We supply drives to builders of automation machines, who bolt them into their own frames. We need a right-angle servo gearmotor for a driven axis where an in-line unit sticks out too far.

1. Rating: a 100 W brushless motor at 3,000 rpm. The output turns endlessly both ways at 100 rpm, with 6.7 N m continuous and 20 N m peak, also from rest.
2. Customers' drives supply 200 V, 1.2 A continuous and 3.6 A peak. They read a resolver excited at 7 V and 10 kHz.
3. Shaft end: 12 h6 x 24 mm, key 4 x 4 x 20 to DIN 6885, M4 centre hole. It carries 300 N across its middle and 100 N pushing it in.
4. Mounting: pilot 50 h7 x 3 mm and four M5 threads on a 65 mm circle, around the output. The unit bolts to an aluminium plate of at least 250 x 250 x 6 mm.
5. Size without the free leads: at most 170 mm along the motor, 95 mm along the output shaft and 120 mm in the third direction. Mass: at most 2.1 kg.
6. Lost motion at the output: at most 30 minutes of arc.
7. Dry indoor air up to 40 °C, any mounting attitude, no grease leaks and no regreasing.
8. The drive stays on to hold position, and the axis carries no hanging load, so no brake is needed.
9. Separate power and signal leads reach at least 250 mm and end in four-way and twelve-way plugs. Exposed metal is earthed. If the power lead is torn out, the earth core parts last.
10. Volume: 3,000 a year.
11. The maker should have a general machining, winding and assembly shop with test benches, and suppliers for castings, forgings, mouldings, rubber, sheet metal, stampings, gears, heat treatment, plating and electronics.

## Design

**Thirty to one round a corner**

The speeds fix the ratio: 3,000 to 100 rpm is 30:1. The motor gives 100 W / 314 rad/s = 0.318 N m, so a lossless gear would give 9.5 N m. I need 6.7 N m, so the gearing may lose almost 30 per cent. That lets me weigh a worm against more efficient gears.

A bevel pair with a planetary stage loses less but is too deep. Along the output shaft I have 95 mm. Half a motor takes 28, and the shaft end and pilot take 27, which leaves 40. A bevel wheel standing about 15 ahead of the motor axis, a 15 mm planet stage, two 10 mm bearings and a 5 mm seal need 55. A single worm stage puts the wheel in the motor's own plane and fits.

One start and 30 teeth of normal module 1.5 give a wheel of 45.4 mm pitch diameter. Two starts would be more efficient, but 60 such teeth make a 94 mm wheel. Centre distance, wheel radius and half a motor then add up to 52 + 47 + 28 = 127 mm before any wall, against 120 allowed. I stay with one start, an 11 mm worm and 28 mm between the axes.

The lead angle is 7.8 degrees. With friction of 0.05 at speed the stage gives 72 per cent; with 0.11 from rest it gives 53. The friction angle at rest is about 6.7 degrees, less than the lead angle, so the worm can't be trusted to lock itself and the drive must hold the load, as the brief allows.

**A motor whose iron is its wall**

I use the common 56.4 mm square frame. A 42 mm frame would need a stack of about 31 x (56.4/42)² = 56 mm for the same torque, and the unit would grow from 153 to 178 mm. A separate housing would take diameter from the iron and put a joint in the way of the heat. So 62 bonded sheets of 0.5 mm electrical steel are the outer wall, painted at the edge and clamped by four M3 tie screws.

Twelve slots and eight poles put one coil of 80 turns on each tooth. The air gap is (29.5 - 28.575)/2 = 0.46 mm. I estimate 0.41 N m an ampere, to be tested, with 0.03 N m of drag. The continuous output takes (6.7/(30 x 0.72) + 0.03)/0.41 = 0.83 A. A start at 20 N m takes (20/(30 x 0.53) + 0.03)/0.41 = 3.1 A. Both lie within the drive's currents.

The magnets are glued to a laminated yoke, under a stainless tube 0.25 mm thick. A brass ring at each end shuts them in and gives metal for balancing.

**What the worm pushes on**

At 20 N m the teeth push with 20/0.0227 = 880 N, which runs along the worm shaft in either direction. A 6201 takes it, held between a collar and a shimmed circlip inside, and by a screwed steel retainer outside. The worm's middle lies 36 mm ahead of this bearing's. Overhung on its 7.2 mm neck it would bend away from the wheel, so a needle cup carries its tip. The tip is 7 mm because it must pass the wheel's 8 mm throat when the rotor is screwed in. A 608 on a wave washer floats at the rear.

The shaft is 16MnCr5, case-hardened from tip to seal, with ground seats and polished flanks. The wheel is phosphor bronze and is hobbed by a copy of the worm, so contact runs along lines across its 8 mm face.

The output shaft of 42CrMo4 runs in a 6003 and a 6001, 36 mm apart. The 300 N acts 27 mm outside the 6003 and loads it with 300 x 63/36 = 525 N. With the gear forces at peak this comes to about 1.1 kN, against a static rating near 3.2 kN. The output key carries 20/0.006 = 3,330 N on 18 x 1.5 mm, or 123 MPa.

**One casting between two axes**

Gear case and front motor bell could be two pieces with a flange joint. I cast them as one, so the centre distance depends on machining and not on a joint. The case has thick metal round its crossing bores and must hold grease, so it is gravity die cast in A356, with a slide for the worm's room. One set-up from the motor's side bores the three seats on the worm's axis; one from behind bores the output bearing, seal and cover seats. The thinner gear cover and rear bell are pressure die cast in A380 and finish-machined.

Two lip seals and an O-ring keep the grease in. Gear loss of about 27 W, 15 W in the hot copper and 9 W of drag go mostly to the customer's plate. I expect the seal between gears and motor to run near 110 °C, so it is FKM; the output seal and O-ring are nitrile, good to about 100 °C, and their heat must be worked out.

**Resolver and leads**

The resolver sits behind the rear bearing under a moulded cap, where it can be phased last. Its rotor has four lobes for the motor's four pole pairs. A steel disc shields it from the motor, and a spring ring clamps its stator.

Twenty-four pins on the rear insulator take the coil ends to a ring-shaped board, which joins them in star and takes the three phase cores. Flying leads suit the customers' plugs. The power lead enters through a rubber elbow, where a cable tie squeezes the sleeve and all four cores. The earth core then runs with a loop of slack to its own lug on the bell, so it parts last. A spring pin earths the sheets to the bell, and the tie screws carry the earth on to the case.

**Building it in, wheel first**

Stator, rotor and output shaft are built as groups. The output shaft enters the case from behind. One shim sets the wheel's throat on the worm, another the output's end play. Grease goes in, and the cover closes the box. The rotor is screwed through the wheel and its retainer fixed; the stator, bell, resolver and cap follow. Two threaded holes in the cover let its own screws jack it out. Four screws open the cap, but the power cores are soldered and varnished, so a damaged power lead means a new wound stator.

**Check against the request**

- Ratio and speed: met, 30:1 and 100 rpm, endlessly both ways. Continuous and peak torque: within the drive's currents by the sums above; both are to be tested, hot and on the stated plate. The peak also waits on the two misses below.
- 200 V supply: met, since 0.41 x 314/3 x 1.73 gives 74 V between lines at 3,000 rpm. Resolver: met, a 7 V, 10 kHz type.
- Shaft end, pilot and threads: met, 12 h6 x 24 with key 4 x 4 x 20 and M4, 50 h7 x 3, four M5 on 65 mm. Shaft loads: met on bearing static ratings, as the 100 N and the worm's 230 N put 14 per cent on the 6001; life to be tested. The shaft end's 11.6 mm groove sees about 115 MPa, against some 650 of yield.
- Size: met, 153 x 85.5 x 108 mm against 170 x 95 x 120, with the power elbow and its tie.
- Mass: estimated at 1.9 kg, to be weighed.
- Lost motion: to be tested. Backlash of 0.06 mm at 22.7 mm radius is 9 minutes; about 0.1 mm of thrust bearing play brings it to about 25. The resolver, on the motor shaft, can't see it.
- Air at 40 °C and grease for life in any attitude: to be tested, as the box has no vent. Its air gains about 0.3 bar by 110 °C, so the worm seal must be checked for that at 3,000 rpm, or a vent added.
- No brake: met.
- Leads: met, a little over 300 mm each against 250. Earth continuity and the pull-out order: to be tested.
- 3,000 a year: the dies and moulds suit it, and the listed shops and suppliers cover the made pieces.

Two misses at the peak stay open. I estimate 270 MPa of tooth pressure at the continuous load against 425 allowed, but 460 at the peak, and more on new flanks, so the worm and wheel must grow. The 880 N is 28 per cent of the 6201's static rating, a little over the quarter I'd like for pure thrust on so small a bearing. A 6301 would bring it to 21 per cent, but needs a wider seat and retainer. The exposed stack also limits the motor to dry places.

design.py (build123d, millimetres) builds the pieces and their assembly, and ends with product, the parts list, where each made piece names the folder of its shop programs. Its other words: bodies: what moves as one, the first standing still; joins: how the copies of a body hold; joints: a tree, each at 0 in the pose drawn; couples: gears, screws, belts and cables; cables: drawn only; order: each copy with the way it comes from, and how far; show: about six seconds of the product at work; stands: false if it is held, hung or bolted down; mounted: what a wall, door or bench holds; part_of: the larger machine; in_place: wound, tied or threaded where it sits; yearly: how many are made in a year; spec: the ratings, loads, sizes and flows of such a product; drives: what moves each axis; tolerances: datums, sizes and fits that matter, by piece. Part 1 of 2:

FILE: design.py
"""Right-angle AC servo gearmotor: a 100 W brushless motor with resolver on a 30:1 worm stage."""
import functools
import math

from build123d import *


# ---------------------------------------------------------------- axes
AXIS_HEIGHT = 50          # motor axis over the floor; the leads hang below it
WHEEL_AHEAD = 51          # output axis ahead of the stack's front face
CENTRES = 28              # worm axis to output axis
KEY_ANGLE = 114

# Motor pieces: z runs from the stack's front face to the rear, y is up.
MOTOR = Plane((0, 0, AXIS_HEIGHT), x_dir=(1, 0, 0), z_dir=(0, -1, 0))
# Gearbox pieces: z runs from the worm's plane to the shaft's end, x toward the motor, y is up.
GEARBOX = Plane((0, WHEEL_AHEAD, AXIS_HEIGHT + CENTRES), x_dir=(0, -1, 0), z_dir=(-1, 0, 0))
MOTOR_IN_CASE = Plane((WHEEL_AHEAD, -CENTRES, 0), x_dir=(0, 0, -1), z_dir=(1, 0, 0))

# ---------------------------------------------------------------- standard parts
PITCH = {2: 0.4, 3: 0.5, 4: 0.7, 5: 0.8}
M2_CLEAR, M3_CLEAR = 2.2, 3.4
DRILL_ANGLE = 140
LEAD_IN = 0.5
# bore, outside, width, outside of the inner ring
THRUST_BEARING = (12, 32, 10, 18.4)       # 6201
REAR_BEARING = (8, 22, 7, 12.5)           # 608
OUTPUT_BEARING = (17, 35, 10, 22.8)       # 6003
COVER_BEARING = (12, 28, 8, 17.1)         # 6001
TIP_BEARING = (7, 11, 9)                  # HK 0709, a needle cup with no inner ring
SEAL_D, SEAL_W = 24, 5                    # both lip seals, DIN 3760
SEAL_LEAD_IN = (1, 2.75)                  # on the shafts that pass their lips: radial and axial, DIN 3760
CLIP_T, CLIP_GROOVE_W = 1, 1.1            # DIN 471
WORM_CLIP_D, WHEEL_CLIP_D = 11.5, 16.2    # their grooves

# ---------------------------------------------------------------- worm stage, filled for life with semi-fluid grease
MODULE, TEETH, PRESSURE_ANGLE = 1.5, 30, 20           # normal module; one start, right hand, flank form ZA
WORM_PITCH_D, WORM_LENGTH = 11, 24
LEAD_ANGLE = math.degrees(math.asin(MODULE / WORM_PITCH_D))
WORM_LEAD = math.pi * MODULE / math.cos(math.radians(LEAD_ANGLE))
WHEEL_PITCH_D = TEETH * WORM_LEAD / math.pi
WHEEL_SHIFT = (CENTRES - (WHEEL_PITCH_D + WORM_PITCH_D) / 2) / MODULE
TIP_CLEAR, BACKLASH = 0.2 * MODULE, 0.06              # with the 6201's end play, 25 minutes of arc at the output
WORM_D, WORM_ROOT_D = WORM_PITCH_D + 2 * MODULE, WORM_PITCH_D - 2 * (MODULE + TIP_CLEAR)
WORM_GAP = WORM_LEAD / 2 - (WORM_PITCH_D - WORM_ROOT_D) * math.tan(math.radians(PRESSURE_ANGLE))      # width of the groove's floor
HOB_D, HOB_CORNER = WORM_D + 2 * TIP_CLEAR, 0.3       # the wheel's hob is a copy of the worm
WHEEL_D, WHEEL_W, WHEEL_EDGE = 48.5, 8, 0.8           # over the horns, and their chamfer
THROAT_R = WORM_PITCH_D / 2 - MODULE                  # the throat wraps the worm
END_RELIEF, HORN_RELIEF = 0.08, 0.25                  # the teeth are eased at their ends, where the grease is drawn in, and at each flank's sharper horn
HUB_D, HUB_W, WHEEL_BORE = 30, 18, 17
WHEEL_KEY, WHEEL_KEY_L, WHEEL_KEY_DEPTH, HUB_KEY_DEPTH = 5, 14, 3, 2.3    # DIN 6885

# ---------------------------------------------------------------- motor frame, NEMA 23
FRAME, FRAME_CORNER_D = 56.4, 66.6
GROOVE_PITCH, GROOVE_R = 47.14, 4.2
TIE_X, TIE_Y, TIE_HOLE = 16.5, 25, 3.3
TIES = [(x, y) for y in (TIE_Y, -TIE_Y) for x in (-TIE_X, TIE_X)]
SHEET, STATOR_SHEETS = 0.5, 62
STACK = SHEET * STATOR_SHEETS             # held within 0.25 by a sheet more or less; the wave washer takes up the rest
LABEL_L, LABEL_W, LABEL_T, LABEL_Z = 24, 14, 0.2, 14.5

# ---------------------------------------------------------------- stator
SLOTS, STATOR_BORE = 12, 29.5
TOOTH_W, TOOTH_NECK, TOOTH_ROOT = 4, 16.2, 23
SLOT_MOUTH, TOOTH_TIP = 2.2, 15.6
TOOTH_ANGLES = [(k + 0.5) * 360 / SLOTS for k in range(SLOTS)]
PAPER, PAPER_PLAY, CUFF = 0.25, 0.02, 2   # each slot's paper is one length; it stands out of the stack by the cuff, for creepage
PAPER_EDGE, WEDGE_R, WEDGE_WEB = 15.1, 15.8, 0.6
INSULATOR_D, INSULATOR_H, GUARD_R = 49.8, 5.4, 15.5
STUD_R, STUD_D, STUD_L, STUD_HOLE, STUD_ANGLES = 24, 1.5, 2, 1.6, [45, 135, 225, 315]     # they locate an insulator on the stack
PEG_R, PEG_D, PEG_H, PEG_ANGLE = 24.3, 1, 1.4, 90                                         # it clocks the board
COIL_FROM, COIL_TO, NEEDLE_LANE, WIRE_D = 16.6, 22.7, 1.5, 0.39                           # along the tooth; the wire over its enamel
PIN_R, PIN_ANGLE, PIN_D, PIN_L, PIN_DEPTH = 23.95, 5, 0.8, 5, 2.2                         # a coil's start and finish, each side of its tooth
PIN_WING = 0.04
WRAP_W, WRAP_H = 7, 1                     # the notch in which the winder wraps them
PIN_ANGLES = [a + side * PIN_ANGLE for a in TOOTH_ANGLES for side in (-1, 1)]
PIN_Z = STACK + INSULATOR_H - WRAP_H - PIN_DEPTH
BOARD_D, BOARD_BORE, BOARD_T, PEG_NOTCH = 50.6, 33.8, 1, 1.4
BOARD_Z = STACK + INSULATOR_H
PIN_HOLE, CORE_HOLE = 1.1, 1.5
PHASE_R, PHASE_PADS = 18.7, [240, 270, 300]           # U, V and W
COIL_ROOM_D = 51                          # in the case
EARTH_PIN_D, EARTH_PIN_L, EARTH_PIN_X, EARTH_PIN_Y = 3, 35, 25, -16                       # it bites every sheet and the rear bell

# ---------------------------------------------------------------- rotor
POLES, ROTOR_SHEETS, ROTOR_Z = 8, 54, 0.5
ROTOR_L = SHEET * ROTOR_SHEETS
YOKE_D, YOKE_FLATS, YOKE_BORE = 25.2, 22.4, 10
MAGNET_W, MAGNET_CROWN, MAGNET_L, MAGNET_PLAY = 8.4, 8.5, 26.5, 0.1       # this width and crown hold the cogging near 1 % of the rated torque
SLEEVE_D, SLEEVE_WALL = 28.575, 0.25      # stock tube of 1 1/8 inch
GLUE, POTTING = 0.03, 0.12                # epoxy under and over the magnets
BALANCE_D, BALANCE_W, BALANCE_LIP, BALANCE_EDGE = 20, 3.5, 1, 0.3
SLEEVE_L = ROTOR_L + 2 * BALANCE_LIP
MAGNET_D = SLEEVE_D - 2 * SLEEVE_WALL - 2 * POTTING
PRESS, SLIP = 0.03, 0.02                  # a shaft is so much over or under its hole
K5 = 0.005                                # the middle of a bearing seat's band k5

# ---------------------------------------------------------------- along the worm shaft
RETAINER_Z, THRUST_PROUD = -10, 0.15      # the bearing stands proud, so that the retainer squeezes it
COIL_ROOM_Z = RETAINER_Z - THRUST_PROUD
THRUST_Z = RETAINER_Z - THRUST_BEARING[2]
WORM_SHIM_T = 0.3                         # takes up the play between the inner ring and its circlip
WORM_CLIP_Z = RETAINER_Z + WORM_SHIM_T
WORM_SEAL_Z = THRUST_Z - 1 - SEAL_W
TRACK_D, TRACK_Z, NECK_D = 16, -33.5, 7.2
TRACK_CONE_Z = WORM_SEAL_Z - 0.5 - SEAL_LEAD_IN[1]
TIP_BEARING_Z, TIP_Z, NEEDLE_PLAY = -80, -80.7, 0.03
REAR_BEARING_Z = 33
RESOLVER_SEAT_D, RESOLVER_Z = 6, 47
RESOLVER_FLAT, FLAT_FROM = 2.6, 0.5       # it clocks the resolver's rotor: from the axis, and from the shoulder
TAIL_THREAD, TAIL_THREAD_Z, TAIL_Z = 5, 50.5, 56              # M5 for the nut that clamps it
RETAINER_D, RETAINER_BORE, RETAINER_T, RETAINER_PCD = 48, 29.2, 2.66, 40
RETAINER_SCREWS = [90, 210, 330]
RELIEF_W, RELIEF = 1.3, 0.4               # at each ground shoulder, so much under the diameter
WORM_FROM, WORM_TO, YOKE_Z = -WHEEL_AHEAD - WORM_LENGTH / 2, -WHEEL_AHEAD + WORM_LENGTH / 2, ROTOR_Z - BALANCE_W
TRACK_CONE_D = TRACK_D - 2 * SEAL_LEAD_IN[0]
WORM_STEPS = [                            # d, from, to, chamfer at each end
    (TIP_BEARING[0], TIP_Z, WORM_FROM, LEAD_IN, 0),               # thin enough to pass the wheel's throat
    (WORM_D, WORM_FROM, WORM_TO, (WORM_D - TIP_BEARING[0]) / 2, (WORM_D - NECK_D) / 2),
    (NECK_D, WORM_TO, TRACK_Z, 0, 0),
    (TRACK_CONE_D, TRACK_Z, TRACK_CONE_Z, (TRACK_CONE_D - NECK_D) / 2, 0),
    (TRACK_D, TRACK_CONE_Z, THRUST_Z, SEAL_LEAD_IN, 0),
    (THRUST_BEARING[0] + K5, THRUST_Z, YOKE_Z, 0, 0.3),
    (YOKE_BORE + PRESS, YOKE_Z, REAR_BEARING_Z, 0, 0.3),
    (REAR_BEARING[0] + K5, REAR_BEARING_Z, RESOLVER_Z, 0, 0.3),
    (RESOLVER_SEAT_D - SLIP / 2, RESOLVER_Z, TAIL_THREAD_Z, 0, (RESOLVER_SEAT_D - SLIP / 2 - TAIL_THREAD) / 2),
    (TAIL_THREAD, TAIL_THREAD_Z, TAIL_Z, 0, LEAD_IN)]
WORM_GROOVES = [(THRUST_BEARING[0] - RELIEF, THRUST_Z, RELIEF_W), (WORM_CLIP_D, WORM_CLIP_Z + CLIP_T - CLIP_GROOVE_W, CLIP_GROOVE_W),
                (REAR_BEARING[0] - RELIEF, REAR_BEARING_Z, RELIEF_W), (TAIL_THREAD, RESOLVER_Z, 0.9), (TAIL_THREAD - 1.1, TAIL_THREAD_Z, RELIEF_W)]

# ---------------------------------------------------------------- gear case
DRUM_D, DRUM_FLATS, DRUM_BLEND, DRAFT = 81, 77, 8, 1          # at the parting line
SEAM_H, SEAM_W = 0.15, 0.8                                    # the ridge that the parting leaves
FACE_Z, BACK_Z, BACK_EDGE_R = 29, -28.5, 1.5
PILOT_D, PILOT_H, SHAFT_HOLE = 50, 3, 19                      # pilot 50 h7
MOUNT_PCD, MOUNT_DEPTH = 65, 10                               # four M5
FLANGE_L, FLANGE_R, EAR_H, EAR_LEAD_IN, NECK_R = 28.5, 9.5, 3, 0.8, 2
FLANGE_W = FRAME + 0.3                                        # at the parting line
TIP_SEAT_D, TIP_DRILL = TIP_BEARING[1] - 0.03, 10.8           # reamed R6, for a needle cup in light metal
HUMP_D, HUMP_END = 31, -38.5                                  # over the worm
CAST_STOCK, CAST_R = 1, 1.6
WHEEL_ROOM_D, FLOOR_Z = 56, 13
TUNNEL_D = (22.2, 20.4)
OUTPUT_SHIM_T = 0.3                                           # sets the wheel's throat on the worm
OUTPUT_SEAT_Z, OUTPUT_SEAL_Z = FLOOR_Z + OUTPUT_BEARING[2] + OUTPUT_SHIM_T, 25
RECESS_D, COVER_Z, SPIGOT_D, SPIGOT_L = 72, -21.5, 58, 7.5
COVER_SCREWS = [45, 135, 225, 315]                            # on the mounting circle
M3_DEPTH = 7.5

# ---------------------------------------------------------------- gear cover
COVER_D, COVER_T, COVER_HUB_D, COVER_HUB_H = 71.4, 4, 36, 5
COVER_BEARING_Z, SHIM_T, END_PLAY = -22, 0.5, 0.05
RING_CORD, RING_GROOVE_D, RING_GROOVE_W, RING_Z = 2, 54.9, 2.65, 3.5
COVER_FLOOR = COVER_BEARING_Z - COVER_Z - SHIM_T - END_PLAY
SPIGOT_PLAY, DIE_STOCK = 0.04, 0.5
JACK_HOLES = [0, 180]                     # M3: two of the cover's screws press it out

# ---------------------------------------------------------------- output shaft
SHAFT_D, STEP_Z, END_Z = 12, 33, 57       # shaft end 12 h6 x 24
KEY, KEY_L, KEY_DEPTH = 4, 20, 2.5        # DIN 6885
COLLAR_D, TRACK_OUT_D = 21, 15
WHEEL_LEAD_D, WHEEL_SEAT_Z = WHEEL_BORE - 0.05, -3.5      # the wheel slides until it has found its key
CENTRE_DEPTH = 10                         # M4 centre hole, DIN 332 D
TAPE_L, TAPE_T = 21, 0.25
TAIL_SHOULDER = COVER_BEARING_Z + COVER_BEARING[2]
OUTPUT_STEPS = [                          # d, from, to, chamfer at each end
    (COVER_BEARING[0] + K5, COVER_BEARING_Z, TAIL_SHOULDER, LEAD_IN, 0),
    (WHEEL_LEAD_D, TAIL_SHOULDER, WHEEL_SEAT_Z, LEAD_IN, 0),
    (WHEEL_BORE + PRESS, WHEEL_SEAT_Z, HUB_W / 2, ((WHEEL_BORE + PRESS - WHEEL_LEAD_D) / 2, LEAD_IN), 0),
    (COLLAR_D, HUB_W / 2, FLOOR_Z, 0.3, 0.3),
    (OUTPUT_BEARING[0] + K5, FLOOR_Z, OUTPUT_SEAT_Z, 0, LEAD_IN),
    (TRACK_OUT_D, OUTPUT_SEAT_Z, STEP_Z, 0, SEAL_LEAD_IN),
    (SHAFT_D, STEP_Z, END_Z, 0, LEAD_IN)]
OUTPUT_GROOVES = [(COVER_BEARING[0] - RELIEF, TAIL_SHOULDER - RELIEF_W, RELIEF_W), (WHEEL_CLIP_D, -HUB_W / 2 - CLIP_GROOVE_W, CLIP_GROOVE_W),
                  (WHEEL_BORE - RELIEF, HUB_W / 2 - RELIEF_W, RELIEF_W), (OUTPUT_BEARING[0] - RELIEF, FLOOR_Z, RELIEF_W),
                  (TRACK_OUT_D - RELIEF, OUTPUT_SEAT_Z, RELIEF_W), (SHAFT_D - RELIEF, STEP_Z, RELIEF_W)]

# ---------------------------------------------------------------- rear bell and resolver
BELL_L = 12.5
BELL_ROOM, BELL_ROOM_D = 9, 52.8
BELL_SPIGOT_L, BELL_HOLE, EARTH_PIN_DEPTH = 1.5, 10, 5
WAVE_H = 0.8                                                  # the wave washer as fitted
BELL_SPIGOT_D = STATOR_BORE - SPIGOT_PLAY
BELL_FLOOR = REAR_BEARING_Z - STACK + REAR_BEARING[2] + WAVE_H
SEAT_RING_D, SEAT_BORE, SEAT_GAP_W = 36.2, 25, 15
RESOLVER_D, RESOLVER_T, RESOLVER_BORE = 28, 4, 15
TERMINALS, TERMINAL_R = [1.8 * (k - 2.5) for k in range(6)], 17.5
SEAT_Z = RESOLVER_Z - STACK
SEAT_TOP = SEAT_Z + RESOLVER_T - 0.2      # the resolver stands proud, so that its spring clamp squeezes
CLAMP_D, CLAMP_PCD, CLAMP_T, CLAMP_SCREWS = 35.8, 31.8, 0.91, [90, 225, 315]
CLAMP_DEPTH = 5
SHIELD_D, SHIELD_T = 24, 0.91
NOTCH_W, NOTCH_DRAFT = 10, 0.5            # for the power bush
FLANGE_SLOT = (18, -26.8, -24.3)          # behind the wall, for the bush's flange: width, from, to
CORE_D, CORE_PITCH, CORE_Z = 1.8, 2.2, 7.5            # power cores of 0.75 mm2
POWER_D, CORE_R, EARTH_ANGLE = 8, 1.9, 315            # their sleeve, and where they lie in it
CORE_GRIP_D, POWER_GRIP_D, BUSH_SQUEEZE = 1.5, 7.6, 0.25      # the bushes are moulded tight on their leads and in their notches
SPOUT_D, SPOUT_L, SPOUT_Y, ELBOW_BORE = 10.4, 8, -35, 6.6     # a cable tie squeezes it on the sleeve and all four cores
BAND_W, BAND_T = 2.5, 1                   # cable ties
EARTH_X, EARTH_Z, EARTH_SEAT = 12, 4.5, 27.9
EARTH_SPOT_D, EARTH_DEPTH = 7, 6
LUG_T, LUG_REACH, LUG_RISE, LOCK_T = 0.8, 7.5, 2.2, 0.5

# ---------------------------------------------------------------- sensor cap
CAP_D, CAP_H, CAP_EDGE_R = 41, 20, 3.5
CAP_WALL = 1.6
DIMPLE_D, GATE_D = 4, 1.8
HOOD_W, HOOD_R = 20, 27.5
PAD_L, PAD_W, PAD_H = 42.6, 25.4, 7.5
CAP_X, CAP_Y, CAP_HOLE = 19, 10.5, 2.3
CAP_SCREWS = [(x, y) for y in (CAP_Y, -CAP_Y) for x in (-CAP_X, CAP_X)]
CAP_Z = STACK + BELL_L
SIGNAL_D = 5.5
SCREEN_R, DRAIN_ANGLE = 2, 210            # the screen under its jacket, and where the drain wire lies on it
BUSH_W, BUSH_LIP, SIGNAL_GRIP_D = 8.4, 1.2, 4.7
BUSH_Z, BUSH_INSIDE = RESOLVER_Z + RESOLVER_T / 2 - CAP_Z, HOOD_R - CAP_WALL - 0.2

# ---------------------------------------------------------------- plugs
POWER_PLUG, POWER_PITCH = (15, 14.5, 24), 6.6
SIGNAL_PLUG, SIGNAL_PITCH = (17.5, 7, 16), 2.5

UP, DOWN = (Align.CENTER, Align.CENTER, Align.MIN), (Align.CENTER, Align.CENTER, Align.MAX)


def tan(degrees):
    return math.tan(math.radians(degrees))


def polar(r, degrees):
    return (r * math.cos(math.radians(degrees)), r * math.sin(math.radians(degrees)))


def turned(*points, rounds=()):
    """A solid of revolution about z from its half section (r, z); rounds: (index of a corner, radius)."""
    with BuildPart(mode=Mode.PRIVATE) as solid:
        with BuildSketch(Plane.XZ) as section:
            Polygon(*points, align=None)
            for index, radius in rounds:
                fillet(section.vertices().sort_by_distance(points[index])[0], radius)
        revolve(axis=Axis.Z)
    return solid.part


def ring(outer, bore, width):
    with BuildPart() as plain:
        with BuildSketch():
            Circle(outer / 2)
            Circle(bore / 2, mode=Mode.SUBTRACT)
        extrude(amount=width)
    return plain.part


def tap_drill_depth(d, depth):
    """Depth at full diameter of the hole under a blind thread."""
    return depth + 2 * PITCH[d]


def tapped(d, depth, mouth=0.2):
    """A countersunk blind thread that goes down from z = 0."""
    core, floor = (d - PITCH[d]) / 2, tap_drill_depth(d, depth)
    return turned((0, 0), (d / 2 + mouth, 0), (d / 2, -mouth), (d / 2, -depth), (core, -depth), (core, -floor), (0, -floor - core / tan(DRILL_ANGLE / 2)))


def seat(d, depth, lead_in=LEAD_IN):
    """A bore with a lead-in that goes down from z = 0."""
    return turned((0, 0), (d / 2 + lead_in, 0), (d / 2, -lead_in), (d / 2, -depth), (0, -depth))


def meeting(part, a, b):
    """The edges of part along which the solids a and b meet, above the parting."""
    return [e for e in part.edges() if e.center().Z > 0.1 and all(s.shell().distance_to(e @ 0.5) < 1e-4 for s in (a, b))]


# ================================================================ gearbox
def drum_outline(inset=0.0):
    with BuildSketch(mode=Mode.PRIVATE) as outline:
        Circle(DRUM_D / 2 - inset)
        Rectangle(DRUM_FLATS - 2 * inset, DRUM_FLATS - 2 * inset, mode=Mode.INTERSECT)
        fillet([v for v in outline.vertices() if abs(v.Y) > 1], DRUM_BLEND)
    return outline.sketch


@functools.cache
def case_half():
    """Drum, motor flange and worm hump on one side of the parting line, with their draft."""
    ridge, edge = FLANGE_W / 2, FLANGE_W / 2 - FRAME / 2 * tan(DRAFT)
    with BuildPart(mode=Mode.PRIVATE) as drum:
        extrude(drum_outline(), amount=FACE_Z + CAST_STOCK + 0.5, taper=DRAFT)
    with BuildPart(mode=Mode.PRIVATE) as flange:
        with BuildSketch(Plane.YZ.offset(WHEEL_AHEAD + EAR_H)) as section:
            with Locations((-CENTRES, 0)):
                Polygon((ridge, 0), (edge, FRAME / 2), (-edge, FRAME / 2), (-ridge, 0), align=None)
            fillet(section.vertices().group_by(Axis.Y)[-1], FLANGE_R)
        extrude(amount=-2 * FLANGE_L)
        split(bisect_by=Plane((WHEEL_AHEAD - FLANGE_L, 0, 0), z_dir=(1, 0, -tan(DRAFT))))
        fillet([e for e in flange.faces().sort_by(Axis.X)[0].edges() if e.center().Z > 0.1], 4)
    with BuildPart(mode=Mode.PRIVATE) as hump:
        with BuildSketch() as section:
            with Locations((0, -CENTRES)):
                Polygon((HUMP_END, 0), (HUMP_END + 1, -HUMP_D / 2), (30, -HUMP_D / 2), (30, 0), align=None)
            fillet(section.vertices().sort_by(Axis.X)[1], 4)
        revolve(axis=Axis((0, -CENTRES, 0), (1, 0, 0)), revolution_arc=-180)
    with BuildPart(mode=Mode.PRIVATE) as half:
        add(drum.part)
        for limb in (flange.part, hump.part):
            before = half.part
            add(limb)
            fillet(meeting(half.part, before, limb), NECK_R)
    return half.part


def wheel_room():
    """What the die's core forms from behind, with stock on the seats."""
    recess, mouth = RECESS_D / 2 - CAST_STOCK, COVER_Z - CAST_STOCK
    bearing, seal = OUTPUT_BEARING[1] / 2 - CAST_STOCK, SEAL_D / 2 - CAST_STOCK
    shoulder, lip = OUTPUT_SEAT_Z - CAST_STOCK, OUTPUT_SEAL_Z + SEAL_W - CAST_STOCK
    return turned((0, BACK_Z - 2), (recess + 0.3, BACK_Z - 2), (recess, mouth), (WHEEL_ROOM_D / 2, mouth), (WHEEL_ROOM_D / 2 - 1.2, FLOOR_Z),
                  (bearing, FLOOR_Z), (bearing - 0.4, shoulder), (seal, shoulder), (seal - 0.25, lip), (0, lip), rounds=[(4, 3), *[(k, CAST_R) for k in (2, 6, 8)]])


def worm_room():
    """What the die's slide forms from the motor's side, in the motor's frame."""
    room, bearing, tip = COIL_ROOM_D / 2 - CAST_STOCK, THRUST_BEARING[1] / 2 - CAST_STOCK, TIP_BEARING[1] / 2 - CAST_STOCK
    floor, shoulder, seat_z = COIL_ROOM_Z + CAST_STOCK, THRUST_Z + CAST_STOCK, TIP_BEARING_Z + TIP_BEARING[2]
    return turned((0, EAR_H + 1), (room + 0.2, EAR_H + 1), (room - 0.3, floor), (bearing, floor), (bearing - 0.4, shoulder), (TUNNEL_D[0] / 2, shoulder),
                  (TUNNEL_D[1] / 2, seat_z + 5.2), (tip, seat_z - 0.5), (tip - 0.4, TIP_Z - 3), (0, TIP_Z - 3), rounds=[(k, CAST_R) for k in (2, 4, 6, 8)])


@functools.cache
def case_casting():
    """The gear case as it leaves the die."""
    with BuildPart(mode=Mode.PRIVATE) as rounded:
        extrude(Plane.XY.offset(BACK_Z) * drum_outline(0.35), amount=10)
        fillet(rounded.edges().group_by(Axis.Z)[0], BACK_EDGE_R)
    with BuildPart(mode=Mode.PRIVATE) as back_edge:
        with Locations((0, 0, BACK_Z + BACK_EDGE_R)):
            Box(2 * DRUM_D, 2 * DRUM_D, 10, align=DOWN)
        with Locations((WHEEL_AHEAD, -CENTRES, BACK_Z)):
            Box(2 * FLANGE_L + 1, FRAME, 10, align=UP, mode=Mode.SUBTRACT)
        add(rounded.part, mode=Mode.SUBTRACT)
    with BuildPart(mode=Mode.PRIVATE) as casting:
        add(case_half())
        for z, out in ((0, SEAM_H), (SEAM_W / 2, -0.05)):
            with BuildSketch(Plane.XY.offset(z)):
                add(drum_outline(-out))
        loft(ruled=True)
        for z, out in ((0, SEAM_H), (SEAM_W / 2, -0.05)):      # the seam runs on over the motor flange
            with BuildSketch(Plane.XY.offset(z)):
                with Locations((WHEEL_AHEAD + EAR_H, -CENTRES)):
                    Rectangle(FLANGE_L - 2, FLANGE_W + 2 * out, align=(Align.MAX, Align.CENTER))
        loft(ruled=True)
        mirror(about=Plane.XY)
        add(back_edge.part, mode=Mode.SUBTRACT)
        pilot, face, top = PILOT_D / 2 + CAST_STOCK, FACE_Z + CAST_STOCK + 0.5, FACE_Z + PILOT_H + CAST_STOCK
        add(turned((0, FACE_Z), (pilot + 3, FACE_Z), (pilot + 3, face), (pilot + 0.2, face), (pilot, top), (0, top), rounds=[(3, CAST_R)]))
        add(wheel_room(), mode=Mode.SUBTRACT)
        add(MOTOR_IN_CASE * worm_room(), mode=Mode.SUBTRACT)
    return casting.part


def make_gear_case():
    top = FACE_Z + PILOT_H
    with BuildPart() as case:
        add(case_casting())
        # mounting face, pilot and four M5
        add(turned((PILOT_D / 2, FACE_Z), (DRUM_D, FACE_Z), (DRUM_D, top + 5), (0, top + 5), (0, top), (PILOT_D / 2 - LEAD_IN, top), (PILOT_D / 2, top - LEAD_IN)), mode=Mode.SUBTRACT)
        with Locations((0, 0, top)):
            Cylinder(SHAFT_HOLE / 2, PILOT_H + 2, align=DOWN, mode=Mode.SUBTRACT)
        with Locations((0, 0, FACE_Z)), PolarLocations(MOUNT_PCD / 2, 4):
            add(tapped(5, MOUNT_DEPTH, mouth=0.5), mode=Mode.SUBTRACT)
        # from behind: the cover's recess and bore, the seats of bearing and seal
        with Locations((0, 0, COVER_Z)):
            Cylinder(RECESS_D / 2, 10, align=DOWN, mode=Mode.SUBTRACT)
        for z, bore in ((COVER_Z, seat(SPIGOT_D, SPIGOT_L + 0.5, EAR_LEAD_IN)), (FLOOR_Z, seat(OUTPUT_BEARING[1], OUTPUT_SEAT_Z - FLOOR_Z)),
                        (OUTPUT_SEAT_Z, seat(SEAL_D, OUTPUT_SEAL_Z + SEAL_W - OUTPUT_SEAT_Z))):
            with Locations(Location((0, 0, z), (180, 0, 0))):
                add(bore, mode=Mode.SUBTRACT)
        with Locations(*[Location((*polar(MOUNT_PCD / 2, a), COVER_Z), (180, 0, 0)) for a in COVER_SCREWS]):
            add(tapped(3, M3_DEPTH), mode=Mode.SUBTRACT)
        # from the motor's side: the stack's seat between the ears, the coils' room, three seats in line
        for z, bore in ((EAR_H, seat(FRAME_CORNER_D, EAR_H, EAR_LEAD_IN)), (0, seat(COIL_ROOM_D, -COIL_ROOM_Z, 0.2)), (COIL_ROOM_Z, seat(THRUST_BEARING[1], COIL_ROOM_Z - THRUST_Z)),
                        (THRUST_Z, seat(SEAL_D, THRUST_Z - WORM_SEAL_Z)), (TIP_BEARING_Z + 12, seat(TIP_SEAT_D, 12)), (TIP_BEARING_Z + 12, seat(TIP_DRILL, 13))):
            with Locations(MOTOR_IN_CASE.offset(z)):
                add(bore, mode=Mode.SUBTRACT)
        with Locations(MOTOR_IN_CASE), Locations(*TIES, *[(*polar(RETAINER_PCD / 2, a), COIL_ROOM_Z) for a in RETAINER_SCREWS]):
            add(tapped(3, M3_DEPTH), mode=Mode.SUBTRACT)
    return case.part


def cover_casting():
    """The gear cover as it leaves the die. Its seating face is z = 0."""
    rim, spigot, bore = COVER_D / 2 + DIE_STOCK, SPIGOT_D / 2 + DIE_STOCK, COVER_BEARING[1] / 2 - DIE_STOCK
    floor, top, hub = COVER_FLOOR, SPIGOT_L + DIE_STOCK, COVER_HUB_D / 2
    inside = SPIGOT_D / 2 - 4.5
    with BuildPart(mode=Mode.PRIVATE) as casting:
        add(turned((0, -COVER_HUB_H), (hub, -COVER_HUB_H), (hub + 0.1, -COVER_T), (rim - 0.15, -COVER_T), (rim, DIE_STOCK), (spigot + 0.25, DIE_STOCK), (spigot, top),
                   (inside, top), (inside - 0.5, -0.5), (hub + 0.2, -0.5), (hub - 0.3, top), (bore + 0.15, top), (bore - 0.25, floor + DIE_STOCK),
                   (10.5, floor + DIE_STOCK), (10.4, floor - 0.8), (0, floor - 0.8), rounds=[(5, 0.7), (8, 1.2), (9, 1.2), (12, 0.7), (14, 0.7)]))
        before = casting.part
        with BuildSketch(Plane.XY.offset(-1)):           # a rib toward each screw
            with PolarLocations((hub + inside) / 2, 4, start_angle=COVER_SCREWS[0]):
                Rectangle(inside - hub + 2, 3)
        extrude(amount=SPIGOT_L - 1, taper=3)
        fillet([e for e in casting.edges() if before.shell().distance_to(e @ 0.5) < 1e-4 and hub - 0.5 < math.hypot(*tuple(e @ 0.5)[:2]) < inside + 0.1
                and e.length < inside and -0.6 < (e @ 0.5).Z < SPIGOT_L], 0.8)
    return casting.part


def make_gear_cover():
    rim, spigot, groove = COVER_D / 2, (SPIGOT_D - SPIGOT_PLAY) / 2, RING_GROOVE_D / 2
    a, b = RING_Z - RING_GROOVE_W / 2, RING_Z + RING_GROOVE_W / 2
    with BuildPart() as cover:
        add(cover_casting())
        add(turned((rim, -10), (rim + 5, -10), (rim + 5, 15), (0, 15), (0, SPIGOT_L), (spigot - LEAD_IN, SPIGOT_L), (spigot, SPIGOT_L - LEAD_IN), (spigot, b),
                   (groove, b), (groove, a), (spigot, a), (spigot, 0), (rim, 0)), mode=Mode.SUBTRACT)
        with Locations((0, 0, SPIGOT_L)):
            add(seat(COVER_BEARING[1], SPIGOT_L - COVER_FLOOR), mode=Mode.SUBTRACT)
        with Locations(*[polar(MOUNT_PCD / 2, a) for a in COVER_SCREWS]):
            Cylinder(M3_CLEAR / 2, 4 * COVER_T, mode=Mode.SUBTRACT)
        with Locations(*[polar(MOUNT_PCD / 2, a) for a in JACK_HOLES]):
            Cylinder(3 / 2, 4 * COVER_T, mode=Mode.SUBTRACT)
    return cover.part


def stepped(steps):
    """The half section (r, z) of a shaft from its steps (d, from, to, chamfer at from, chamfer at to); a chamfer is one size, or (radial, axial)."""
    points = []
    for d, start, end, *ends in steps:
        first, last = (c if isinstance(c, tuple) else (c, c) for c in ends)
        points += [(d / 2 - first[0], start), (d / 2, start + first[1]), (d / 2, end - last[1]), (d / 2 - last[0], end)]
    return [p for p, before in zip(points, [None, *points]) if before is None or math.dist(p, before) > 1e-6]


def grooved(section, grooves):
    """A shaft from its half section, less its grooves (d, from, width)."""
    with BuildPart(mode=Mode.PRIVATE) as shaft:
        add(turned((0, section[0][1]), *section, (0, section[-1][1])))
        for d, start, width in grooves:
            with Locations((0, 0, start)):
                add(ring(2 * d, d, width), mode=Mode.SUBTRACT)
    return shaft.part


def make_output_shaft():
    with BuildPart() as shaft:
        add(grooved(stepped(OUTPUT_STEPS), OUTPUT_GROOVES))
        with BuildSketch(Plane.YZ.offset(SHAFT_D / 2 - KEY_DEPTH)):       # keyway, open at the end
            with Locations((0, END_Z)):
                SlotOverall(2 * KEY_L, KEY, rotation=90)
        extrude(amount=KEY, mode=Mode.SUBTRACT)
        with BuildSketch(Plane.YZ.offset(WHEEL_BORE / 2 - WHEEL_KEY_DEPTH)):      # the wheel's keyway
            SlotOverall(WHEEL_KEY_L, WHEEL_KEY, rotation=90)
        extrude(amount=WHEEL_KEY, mode=Mode.SUBTRACT)
        with Locations((0, 0, END_Z)):
            add(tapped(4, CENTRE_DEPTH, mouth=0.4), mode=Mode.SUBTRACT)
    return shaft.part


def wheel_profile():
    """The wheel's blank (r, z), outside, from one face of the hub to the other."""
    half = [(HUB_D / 2 - LEAD_IN, HUB_W / 2), (HUB_D / 2, HUB_W / 2 - LEAD_IN), (HUB_D / 2, WHEEL_W / 2),
            (WHEEL_D / 2 - WHEEL_EDGE, WHEEL_W / 2), (WHEEL_D / 2, WHEEL_W / 2 - WHEEL_EDGE)]
    return [(r, -z) for r, z in half] + half[::-1]


def hobbed_flank(z, side, eased=0.0):
    """One flank of the tooth gap on +x, at the height z, from the root outward: what the hob's thread leaves as it rolls on the pitch circle."""
    pitch, rise, corner = WHEEL_PITCH_D / 2, WORM_LEAD / (2 * math.pi), HOB_D / 2 - HOB_CORNER

    def cut(centre, angle):
        """The point that is cut by the hob's rounded corner at this angle of its face; the corner's centre lies at this radius of the hob."""
        out, up = polar(HOB_CORNER + eased, angle)
        r, half = centre + up, WORM_LEAD / 4 + BACKLASH / 2 - (centre - WORM_PITCH_D / 2) * tan(PRESSURE_ANGLE) - HOB_CORNER / math.cos(math.radians(PRESSURE_ANGLE)) + out
        depth = math.sqrt(r ** 2 - z ** 2)
        x, along = CENTRES - depth, rise * math.atan2(z, depth) + side * half
        y = (x - pitch) / (-rise * z / r ** 2 - side * tan(angle) * depth / r)
        return polar(math.hypot(x, y), math.degrees(math.atan2(y, x) - (y - along) / pitch))

    path = [*(cut(corner, a) for a in range(90, PRESSURE_ANGLE, -1)), *(cut(corner - k / 100, PRESSURE_ANGLE) for k in range(int(100 * (corner - abs(z)))))]
    root, horn = math.hypot(*path[0]), side * HORN_RELIEF * max(-side * z, 0) / (WHEEL_W / 2)
    flank = {f: min(path, key=lambda p: abs(math.hypot(*p) - root - f * (WHEEL_D / 2 + 0.3 - root))) for f in (0, 0.03, 0.12, 0.28, 0.5, 0.75, 1)}
    return [(x, y + horn * f ** 2) for f, (x, y) in flank.items()]


def make_worm_wheel():  # throated, so that the worm bears along lines across its face
    with BuildPart(mode=Mode.PRIVATE) as gap:
        for across in (-1.01, -0.92, -0.8, -0.6, -0.3, 0, 0.3, 0.6, 0.8, 0.92, 1.01):
            z = across * WHEEL_W / 2
            left, right = (hobbed_flank(z, side, END_RELIEF * across ** 20) for side in (1, -1))
            with BuildSketch(Plane.XY.offset(z)):
                with BuildLine():
                    Spline(*left)
                    Line(left[-1], right[-1])
                    Spline(*right[::-1])
                    Line(right[0], left[0])
                make_face()
        loft()
    bore, end = WHEEL_BORE / 2, HUB_W / 2
    with BuildPart() as wheel:
        add(turned((bore + LEAD_IN, -end), *wheel_profile(), (bore + LEAD_IN, end), (bore, end - LEAD_IN), (bore, LEAD_IN - end)))
        Torus(CENTRES, THROAT_R, mode=Mode.SUBTRACT)
        with PolarLocations(0, TEETH, start_angle=180 / TEETH):
            add(gap.part, mode=Mode.SUBTRACT)
        Box(bore + HUB_KEY_DEPTH, WHEEL_KEY, HUB_W, align=(Align.MIN, Align.CENTER, Align.CENTER), mode=Mode.SUBTRACT)
    return wheel.part


# ================================================================ rotor
def make_worm_shaft():  # the hardened flanks are polished, for want of a thread grinder
    root, outer, turns = WORM_ROOT_D / 2, WORM_D / 2 + 0.3, 7
    mouth = WORM_GAP / 2 + (outer - root) * tan(PRESSURE_ANGLE)
    first = -WHEEL_AHEAD - (turns // 2 + 0.25) * WORM_LEAD        # a groove faces the wheel
    with BuildPart(mode=Mode.PRIVATE) as groove:
        with BuildSketch(Plane.XZ):
            Polygon((root, -WORM_GAP / 2), (outer, -mouth), (outer, mouth), (root, WORM_GAP / 2), align=None)
        sweep(path=Edge.make_helix(WORM_LEAD, WORM_LEAD, root), is_frenet=True)
    with BuildPart() as shaft:
        add(grooved(stepped(WORM_STEPS), WORM_GROOVES).rotate(Axis.Z, 180))
        for k in range(turns):
            with Locations((0, 0, first + k * WORM_LEAD)):
                add(groove.part, mode=Mode.SUBTRACT)
        with Locations((RESOLVER_FLAT, 0, RESOLVER_Z + FLAT_FROM)):
            Box(1, RESOLVER_SEAT_D, TAIL_Z - RESOLVER_Z, align=(Align.MIN, Align.CENTER, Align.MIN), mode=Mode.SUBTRACT)
    return shaft.part


def make_rotor_lamination():
    with BuildPart() as sheet:
        with BuildSketch():
            Circle(YOKE_D / 2)
            with PolarLocations(YOKE_FLATS / 2, POLES):      # the magnets' seats, with a rib between each two
                Rectangle(YOKE_D, MAGNET_W + MAGNET_PLAY, align=(Align.MIN, Align.CENTER), mode=Mode.SUBTRACT)
            Circle(YOKE_BORE / 2, mode=Mode.SUBTRACT)
        extrude(amount=SHEET)
    return sheet.part


def make_magnet():  # flat below and crowned above
    with BuildPart() as magnet:
        with BuildSketch():
            with Locations((MAGNET_D / 2 - MAGNET_CROWN, 0)):
                Circle(MAGNET_CROWN)
            with Locations((YOKE_FLATS / 2 + GLUE, 0)):
                Rectangle(MAGNET_D, MAGNET_W, align=(Align.MIN, Align.CENTER), mode=Mode.INTERSECT)
        extrude(amount=MAGNET_L)
        chamfer(magnet.edges().filter_by(Axis.Z), 0.15)
    return magnet.part


def make_magnet_cover():
    return ring(SLEEVE_D, SLEEVE_D - 2 * SLEEVE_WALL, SLEEVE_L)


def make_balance_ring():  # its lip shuts the magnets in
    bore, lip, hub, c = YOKE_BORE / 2, MAGNET_D / 2, BALANCE_D / 2, BALANCE_EDGE
    return turned((bore + c, 0), (lip, 0), (lip, BALANCE_LIP - c), (lip - c, BALANCE_LIP), (hub, BALANCE_LIP), (hub, BALANCE_W - c), (hub - c, BALANCE_W),
                  (bore + c, BALANCE_W), (bore, BALANCE_W - c), (bore, c))


def make_bearing_retainer():
    with BuildPart() as plate:
        with BuildSketch():
            Circle(RETAINER_D / 2)
            Circle(RETAINER_BORE / 2, mode=Mode.SUBTRACT)
            with Locations(*[polar(RETAINER_PCD / 2, a) for a in RETAINER_SCREWS]):
                Circle(M3_CLEAR / 2, mode=Mode.SUBTRACT)
        extrude(amount=RETAINER_T)
    return plate.part


# ================================================================ stator
def frame_outline():
    """The section of stack and rear bell: a square, cut to a circle, with a groove at each corner."""
    with BuildSketch(mode=Mode.PRIVATE) as outline:
        Rectangle(FRAME, FRAME)
        Circle(FRAME_CORNER_D / 2 - 0.03, mode=Mode.INTERSECT)
        with GridLocations(GROOVE_PITCH, GROOVE_PITCH, 2, 2):
            Circle(GROOVE_R, mode=Mode.SUBTRACT)
        fillet(outline.vertices(), 0.6)
    return outline.sketch


def slot_outline():
    """The slot that lies on +x, between two parallel teeth, with its mouth, which opens into the bore."""
    half, flank = math.radians(180 / SLOTS), TOOTH_W / 2
    side = [(STATOR_BORE / 2 - 1, SLOT_MOUTH / 2), (TOOTH_TIP, SLOT_MOUTH / 2),
            *[(u * math.cos(half) + flank * math.sin(half), u * math.sin(half) - flank * math.cos(half)) for u in (TOOTH_NECK, TOOTH_ROOT)]]
    return [*[(x, -y) for x, y in side], (TOOTH_ROOT / math.cos(half), 0), *side[::-1]]


def slot_room(inset):
    """That slot, so much inside its walls."""
    with BuildSketch(mode=Mode.PRIVATE) as room:
        Polygon(*slot_outline(), align=None)
        offset(amount=-inset, kind=Kind.INTERSECTION)
    return room.sketch


def make_stator_lamination():  # slots, bore and small holes
    with BuildPart() as sheet:
        with BuildSketch():
            add(frame_outline())
            Circle(STATOR_BORE / 2, mode=Mode.SUBTRACT)
            with PolarLocations(0, SLOTS):
                Polygon(*slot_outline(), align=None, mode=Mode.SUBTRACT)
            with Locations(*TIES):
                Circle(TIE_HOLE / 2, mode=Mode.SUBTRACT)
            with GridLocations(2 * EARTH_PIN_X, -2 * EARTH_PIN_Y, 2, 2):      # four, so that a sheet may lie either way up
                Circle(EARTH_PIN_D / 2, mode=Mode.SUBTRACT)
            with Locations(*[polar(STUD_R, a) for a in STUD_ANGLES]):
                Circle(STUD_HOLE / 2, mode=Mode.SUBTRACT)
        extrude(amount=SHEET)
    return sheet.part


def make_stator_insulator():
    floor = INSULATOR_H - WRAP_H
    with BuildPart() as insulator:
        with BuildSketch():                              # outer wall, which carries the pins and the board
            Circle(INSULATOR_D / 2)
        extrude(amount=INSULATOR_H, taper=0.6)
        with BuildSketch():
            RegularPolygon(TOOTH_ROOT, SLOTS, major_radius=False)
        extrude(amount=INSULATOR_H, taper=-0.6, mode=Mode.SUBTRACT)
        with BuildSketch(Plane.XY.offset(floor)):
            with PolarLocations(PIN_R, SLOTS, start_angle=TOOTH_ANGLES[0]):
                Rectangle(4, WRAP_W)
        extrude(amount=WRAP_H, mode=Mode.SUBTRACT)
        with BuildSketch():                              # a saddle on each tooth, as high as the paper's cuff
            with PolarLocations(GUARD_R, SLOTS, start_angle=TOOTH_ANGLES[0]):
                Rectangle(TOOTH_ROOT + 0.5 - GUARD_R, TOOTH_W, align=(Align.MIN, Align.CENTER))
        extrude(amount=CUFF)
        with BuildSketch(Plane.XY.offset(CUFF)):         # guards that keep the wire out of the bore
            with PolarLocations(GUARD_R, SLOTS, start_angle=TOOTH_ANGLES[0]):
                Rectangle(COIL_FROM - 0.05 - GUARD_R, TOOTH_W, align=(Align.MIN, Align.CENTER))
        extrude(amount=floor - CUFF, taper=DRAFT)
        with Locations(*[(*polar(PIN_R, a), floor) for a in PIN_ANGLES]):
            Cylinder(PIN_D / 2, PIN_DEPTH, align=DOWN, mode=Mode.SUBTRACT)
        with Locations(*[polar(STUD_R, a) for a in STUD_ANGLES]):
            Cone(STUD_D / 2 - 0.1, STUD_D / 2, STUD_L, align=DOWN)
        with Locations((*polar(PEG_R, PEG_ANGLE), INSULATOR_H)):
            Cone(PEG_D / 2, PEG_D / 2 - 0.05, PEG_H, align=UP)
    return insulator.part


def make_slot_paper():  # it lines the slot on +x and the backs of its tooth tips
    with BuildPart() as paper:
        with BuildSketch() as section:
            add(slot_room(PAPER_PLAY))
            fillet([v for v in section.vertices() if v.X > TOOTH_TIP + PAPER], 0.35)
            add(slot_room(PAPER_PLAY + PAPER), mode=Mode.SUBTRACT)
            Rectangle(2 * PAPER_EDGE, FRAME, mode=Mode.SUBTRACT)
        extrude(amount=STACK + 2 * CUFF)
    return paper.part


def make_slot_wedge():  # its head shuts the slot on +x, and its web parts the two phases in it
    with BuildPart() as wedge:
        with BuildSketch():
            with Locations((WEDGE_R, 0)):
                Rectangle(COIL_FROM - WEDGE_R - 0.05, FRAME, align=(Align.MIN, Align.CENTER))
                Rectangle(TOOTH_ROOT, WEDGE_WEB, align=(Align.MIN, Align.CENTER))
            add(slot_room(2 * PAPER_PLAY + PAPER), mode=Mode.INTERSECT)
        extrude(amount=STACK + 2 * CUFF)
    return wedge.part


def make_coil():  # 80 turns on the tooth that lies on +x
    width, length, wrap_z = TOOTH_W + 2 * PAPER + 3 * PAPER_PLAY, STACK + 2 * CUFF + PAPER_PLAY, BOARD_Z - WRAP_H + 0.05
    with BuildPart() as coil:
        for r in (COIL_FROM, COIL_TO):                   # it fills the slot up to the lane that the winder's needle runs in
            build = r * tan(180 / SLOTS) - NEEDLE_LANE / 2 / math.cos(math.pi / SLOTS) - width / 2
            with BuildSketch(Plane.YZ.offset(r)):
                with Locations((0, STACK / 2)):
                    RectangleRounded(width + 2 * build, length + 2 * build, build + 0.3)
        loft()
        with Locations((0, 0, STACK / 2)):
            Box(2 * TOOTH_ROOT, width, length, mode=Mode.SUBTRACT)
        with BuildSketch(Plane.XY.offset(wrap_z)):       # start and finish, each twice round its pin
            with Locations(*[polar(PIN_R, side * PIN_ANGLE) for side in (-1, 1)]):
                Circle(PIN_D / 2 + WIRE_D)
                Rectangle(PIN_R - COIL_TO + 0.5, WIRE_D, align=(Align.MAX, Align.CENTER))
                Circle(PIN_D / 2, mode=Mode.SUBTRACT)
        extrude(amount=2 * WIRE_D)
    return coil.part


def make_terminal_pin():  # two wings are swaged on its foot, and bite into the insulator
    r = PIN_D / 2
    with BuildPart() as pin:
        add(turned((0, 0), (r - 0.15, 0), (r, 0.3), (r, PIN_L - 0.5), (r - 0.25, PIN_L), (0, PIN_L)))
        with BuildSketch(Plane.YZ):
            Polygon((0, 0.3), (r + PIN_WING, 0.9), (r + PIN_WING, PIN_DEPTH - 0.6), (0, PIN_DEPTH - 0.6), align=None)
            mirror(about=Plane.YZ)
        extrude(amount=0.1, both=True)
    return pin.part


def make_connection_board():
    with BuildPart() as board:
        with BuildSketch():
            Circle(BOARD_D / 2)
            Circle(BOARD_BORE / 2, mode=Mode.SUBTRACT)
            with PolarLocations(PEG_R + 1, 1, start_angle=PEG_ANGLE):
                SlotCenterToCenter(2, PEG_NOTCH, mode=Mode.SUBTRACT)
            with Locations(*[polar(PIN_R, a) for a in PIN_ANGLES]):
                Circle(PIN_HOLE / 2, mode=Mode.SUBTRACT)
            with Locations(*[polar(PHASE_R, a) for a in PHASE_PADS]):
                Circle(CORE_HOLE / 2, mode=Mode.SUBTRACT)
        extrude(amount=BOARD_T)
    return board.part


def make_rating_label():
    with BuildPart() as label:
        with BuildSketch():
            RectangleRounded(LABEL_L, LABEL_W, 1.5)
        extrude(amount=LABEL_T)
    return label.part


# ================================================================ rear end
def drafted_slot(width, y_from, y_to, top, grow=0.0, foot=-DIE_STOCK):
    """A slot that goes up from the bell's front face to the height top, with its draft; with grow, the rubber that fills it."""
    with BuildPart(mode=Mode.PRIVATE) as slot:
        for z in (foot, top + grow):
            inset = NOTCH_DRAFT * (z + DIE_STOCK) / (top + DIE_STOCK)
            with BuildSketch(Plane.XY.offset(z)):
                with Locations((0, (y_from + y_to) / 2)):
                    Rectangle(width + 2 * grow - 2 * inset, y_to - y_from - inset)
        loft(ruled=True)
    return slot.part


def bell_skin():
    """The bell's outside, with its draft and the stock on its front face."""
    with BuildPart(mode=Mode.PRIVATE) as skin:
        extrude(Plane.XY.offset(-DIE_STOCK) * frame_outline(), amount=BELL_L + DIE_STOCK, taper=DRAFT)
    return skin.part


@functools.cache
def bell_casting():
    """The rear bell as it leaves the die. The face that lies on the stack is z = 0."""
    boss, room, bore = STATOR_BORE / 2 + 0.3, BELL_ROOM_D / 2, REAR_BEARING[1] / 2 - DIE_STOCK
    nose, floor, top = -BELL_SPIGOT_L - DIE_STOCK, BELL_FLOOR - DIE_STOCK, SEAT_TOP + DIE_STOCK
    with BuildPart(mode=Mode.PRIVATE) as casting:
        add(bell_skin())
        add(turned((0, -1), (room + 0.1, -1), (room - 0.2, BELL_ROOM), (0, BELL_ROOM), rounds=[(2, 1)]), mode=Mode.SUBTRACT)
        add(turned((0, nose), (boss, nose), (boss + 0.3, BELL_ROOM - 1), (boss + 1.3, BELL_ROOM), (0, BELL_ROOM)))
        add(turned((0, BELL_L), (SEAT_RING_D / 2, BELL_L), (SEAT_RING_D / 2 - 0.2, top), (0, top)))
        add(turned((0, nose), (bore + 0.15, nose), (bore - 0.3, floor), (BELL_HOLE / 2 + 0.15, floor), (BELL_HOLE / 2, BELL_L), (SEAT_BORE / 2, BELL_L),
                   (SEAT_BORE / 2 + 0.4, top), (0, top), rounds=[(2, 0.8), (5, 0.6)]), mode=Mode.SUBTRACT)
        with BuildSketch(Plane.XY.offset(top)):          # gap for the resolver's terminal block
            with Locations((0, -RESOLVER_D / 2)):
                Rectangle(SEAT_GAP_W, SEAT_GAP_W)
        extrude(amount=BELL_L + 1.5 - top, taper=3, mode=Mode.SUBTRACT)
        add(drafted_slot(NOTCH_W, -FRAME / 2 - 1, FLANGE_SLOT[2] - 0.5, BELL_ROOM), mode=Mode.SUBTRACT)      # for the power bush and its flange
        add(drafted_slot(*FLANGE_SLOT, BELL_ROOM + BUSH_LIP), mode=Mode.SUBTRACT)
    return casting.part

def make_rear_bell():
    spigot = BELL_SPIGOT_D / 2
    with BuildPart() as bell:
        add(bell_casting())
        # front: face, spigot for the stator's bore, bearing seat
        add(turned((0, -5), (FRAME, -5), (FRAME, 0), (spigot, 0), (spigot, 0.3 - BELL_SPIGOT_L), (spigot - 0.3, -BELL_SPIGOT_L), (0, -BELL_SPIGOT_L)), mode=Mode.SUBTRACT)
        with Locations(Location((0, 0, -BELL_SPIGOT_L), (180, 0, 0))):
            add(seat(REAR_BEARING[1], BELL_FLOOR + BELL_SPIGOT_L), mode=Mode.SUBTRACT)
        with Locations(*TIES):
            Cylinder(TIE_HOLE / 2, 2 * BELL_L + 1, mode=Mode.SUBTRACT)
        with Locations(Location((EARTH_PIN_X, EARTH_PIN_Y, 0), (180, 0, 0))):
            add(seat(EARTH_PIN_D, EARTH_PIN_DEPTH, 0.3), mode=Mode.SUBTRACT)
        # rear: the resolver's seat and seven M2
        with Locations((0, 0, SEAT_TOP)):
            Cylinder(SEAT_RING_D, 2, align=UP, mode=Mode.SUBTRACT)
            add(seat(RESOLVER_D + SLIP, SEAT_TOP - SEAT_Z, 0.3), mode=Mode.SUBTRACT)
            with Locations(*[polar(CLAMP_PCD / 2, a) for a in CLAMP_SCREWS]):
                add(tapped(2, CLAMP_DEPTH, mouth=0.1), mode=Mode.SUBTRACT)
        with Locations(*[(x, y, BELL_L) for x, y in CAP_SCREWS]):
            Cylinder(1, BELL_L - BELL_ROOM + 1, align=DOWN, mode=Mode.SUBTRACT)
        # underside: spot face and M3 for the earth lug
        with Locations(Location((EARTH_X, -EARTH_SEAT, EARTH_Z), (90, 0, 0))):
            Cylinder(EARTH_SPOT_D / 2, 1, align=UP, mode=Mode.SUBTRACT)
            Cylinder(1.5, EARTH_DEPTH, align=DOWN, mode=Mode.SUBTRACT)
    return bell.part


def make_power_bush():  # an elbow that turns the lead forward
    wall, top = FRAME / 2, BELL_ROOM + BUSH_LIP
    with BuildPart() as bush:
        add(drafted_slot(NOTCH_W, -wall - 1, FLANGE_SLOT[2] - 0.5, BELL_ROOM, BUSH_SQUEEZE, foot=0))
        add(drafted_slot(*FLANGE_SLOT, top, -0.1, foot=0))
        Cylinder(BOARD_D / 2 + 0.15, top, align=UP, mode=Mode.SUBTRACT)
        with BuildSketch():                              # outer lip and elbow
            with Locations((0, -wall)):
                Rectangle(NOTCH_W + 4, BUSH_LIP, align=(Align.CENTER, Align.MAX))
                Rectangle(SPOUT_D, -SPOUT_Y - wall, align=(Align.CENTER, Align.MAX))
            with Locations((0, SPOUT_Y)):
                Circle(SPOUT_D / 2)
        extrude(amount=top)
        with Locations((0, SPOUT_Y)):
            Cylinder(SPOUT_D / 2, SPOUT_L, align=DOWN)
        add(sleeve_pin(), mode=Mode.SUBTRACT)
        add(core_pins(), mode=Mode.SUBTRACT)
    return bush.part


def sleeve_pin():
    """The power bush's hollow: a socket for the sleeve, room for the cores to bend, and the earth core's way out at the rear."""
    with BuildPart(mode=Mode.PRIVATE) as pin:
        with Locations((0, SPOUT_Y)):
            Cylinder(POWER_GRIP_D / 2, SPOUT_L, align=DOWN)
            Cylinder(ELBOW_BORE / 2, BELL_ROOM, align=UP)
            with Locations(polar(CORE_R, EARTH_ANGLE)):
                Cylinder(CORE_GRIP_D / 2, BELL_ROOM + BUSH_LIP, align=UP)
    return pin.part


def core_pins():
    """The ways of the three phases from that hollow into the motor."""
    with BuildPart(mode=Mode.PRIVATE) as pins:
        with Locations(*[Location((k * CORE_PITCH, SPOUT_Y, CORE_Z), (-90, 0, 0)) for k in (-1, 0, 1)]):
            Cylinder(CORE_GRIP_D / 2, -SPOUT_Y - BOARD_D / 2 + 2, align=UP)
    return pins.part


def make_resolver_shield():
    return ring(SHIELD_D, BELL_HOLE, SHIELD_T)


def make_resolver_clamp():
    with BuildPart() as clamp:
        with BuildSketch():
            Circle(CLAMP_D / 2)
            Circle(SEAT_BORE / 2, mode=Mode.SUBTRACT)
            with Locations((0, -RESOLVER_D / 2)):
                Rectangle(SEAT_GAP_W, SEAT_GAP_W, mode=Mode.SUBTRACT)
            with Locations(*[polar(CLAMP_PCD / 2, a) for a in CLAMP_SCREWS]):
                Circle(M2_CLEAR / 2, mode=Mode.SUBTRACT)
        extrude(amount=CLAMP_T)
    return clamp.part


def cap_body(wall=0.0):
    """The cap's round body with the hood over the lead; with a wall, the room inside it."""
    with BuildPart(mode=Mode.PRIVATE) as body:
        with BuildSketch() as plan:
            Circle(CAP_D / 2 - wall)
            Rectangle(HOOD_W - 2 * wall, HOOD_R - wall, align=(Align.CENTER, Align.MAX))
            fillet(plan.vertices().group_by(Axis.Y)[1], 1 + wall)
            fillet(plan.vertices().group_by(Axis.Y)[0], CAP_EDGE_R + 0.6 - wall)
        extrude(amount=CAP_H - wall, taper=DRAFT)
        fillet(body.edges().group_by(Axis.Z)[-1], CAP_EDGE_R - wall)
    return body.part


def bush_outline(extra=0.0):
    """The signal bush's notch: a U that opens toward the rear bell."""
    with BuildSketch(mode=Mode.PRIVATE) as outline:
        with Locations((0, BUSH_Z)):
            Circle(BUSH_W / 2 + extra)
        Polygon((-BUSH_W / 2 - extra - 0.4, 0), (BUSH_W / 2 + extra + 0.4, 0), (BUSH_W / 2 + extra, BUSH_Z + 0.2), (-BUSH_W / 2 - extra, BUSH_Z + 0.2), align=None)
    return outline.sketch


def cap_skin():
    """The cap's outside, before it is hollowed."""
    with BuildPart(mode=Mode.PRIVATE) as skin:
        add(cap_body())
        with Locations(*[(x, y, PAD_H) for x, y in CAP_SCREWS]):          # flutes for the screw heads
            Cone(2.2, 2.45, CAP_H - PAD_H, align=UP, mode=Mode.SUBTRACT)
        with BuildSketch():
            RectangleRounded(PAD_L, PAD_W, 2.1)
        extrude(amount=PAD_H, taper=DRAFT)
        with Locations((0, 0, CAP_H - 0.3)):                              # the gate's dimple
            add(ring(DIMPLE_D, GATE_D, 1), mode=Mode.SUBTRACT)
    return skin.part


def make_sensor_cap():
    with BuildPart(mode=Mode.PRIVATE) as room:
        add(cap_body(CAP_WALL))
        with Locations(*CAP_SCREWS):
            Cone(3.5, 3.85, CAP_H, align=UP, mode=Mode.SUBTRACT)
    with BuildPart() as cap:
        add(cap_skin())
        add(room.part, mode=Mode.SUBTRACT)
        extrude(Plane.XZ.offset(HOOD_R - 4) * bush_outline(), amount=5, mode=Mode.SUBTRACT)
        with Locations(*CAP_SCREWS):
            Cone(CAP_HOLE / 2 + 0.08, CAP_HOLE / 2 - 0.02, PAD_H, align=UP, mode=Mode.SUBTRACT)
    return cap.part


def make_signal_bush():
    with BuildPart() as bush:
        extrude(Plane.XZ.offset(BUSH_INSIDE) * bush_outline(BUSH_SQUEEZE), amount=HOOD_R - BUSH_INSIDE)
        extrude(Plane.XZ.offset(BUSH_INSIDE) * bush_outline(BUSH_LIP), amount=-BUSH_LIP)
        extrude(Plane.XZ.offset(HOOD_R) * bush_outline(BUSH_LIP), amount=BUSH_LIP)
        with Locations(Location((0, -HOOD_R, BUSH_Z), (90, 0, 0))):
            Cylinder(SIGNAL_GRIP_D / 2, 10, mode=Mode.SUBTRACT)
    return bush.part


# ================================================================ bought parts
def ball_track(bearing, play=0.0):
    """The room that the balls sweep."""
    bore, outer, width, _ = bearing
    with BuildPart(mode=Mode.PRIVATE) as track:
        with Locations((0, 0, width / 2)):
            Torus((bore + outer) / 4, 0.145 * (outer - bore) + play)
    return track.part


def make_inner_ring(bearing):
    bore, _, width, land = bearing
    with BuildPart() as inner:
        add(ring(land, bore, width))
        chamfer(inner.edges().filter_by(GeomType.CIRCLE).sort_by(SortBy.RADIUS)[:2], 0.3)
        add(ball_track(bearing, 0.03), mode=Mode.SUBTRACT)
    return inner.part


def make_outer_ring(bearing):  # with its balls, behind two shields
    bore, outer, width, land = bearing
    r, shield, race = outer / 2, land / 2 + 0.3, (outer - land + bore) / 2 + 0.5
    with BuildPart() as outer_ring:
        add(turned((shield, 0.3), (race, 0.3), (race, 0), (r - 0.3, 0), (r, 0.3), (r, width - 0.3), (r - 0.3, width), (race, width), (race, width - 0.3), (shield, width - 0.3)))
        add(ball_track(bearing))
    return outer_ring.part


def make_needle_cup():  # the needles run on the worm shaft's hardened tip
    bore, outer, width = TIP_BEARING
    r, lip, needle = outer / 2, bore / 2 + 0.3, 1.5
    with BuildPart() as cup:
        add(turned((lip, 0), (r - 0.4, 0), (r, 0.4), (r, width - 0.4), (r - 0.4, width), (lip, width), (lip, width - 0.6), (r - 0.55, width - 0.6), (r - 0.55, 0.6), (lip, 0.6)))
        with Locations((0, 0, width / 2)), PolarLocations((bore + NEEDLE_PLAY + needle) / 2, 12):
            Cylinder(needle / 2, width - 2.4)
    return cup.part


def make_lip_seal(shaft):  # its back is z = SEAL_W; the lip points to the grease
    r, lip = SEAL_D / 2, shaft / 2
    return turned((r - 1.2, 0), (r, 0), (r, SEAL_W - 0.4), (r - 0.4, SEAL_W), (lip + 0.3, SEAL_W), (lip + 0.6, 2.6), (lip - 0.15, 1.4), (lip + 0.5, 0.5),
                  (lip + 1.9, 0.5), (lip + 1.9, 2), (lip + 1.5, SEAL_W - 1.2), (r - 1.2, SEAL_W - 1.2))


def make_o_ring():
    with BuildPart() as cord:
        Torus((RING_GROOVE_D + RING_CORD) / 2 - 0.2, RING_CORD / 2)
    return cord.part
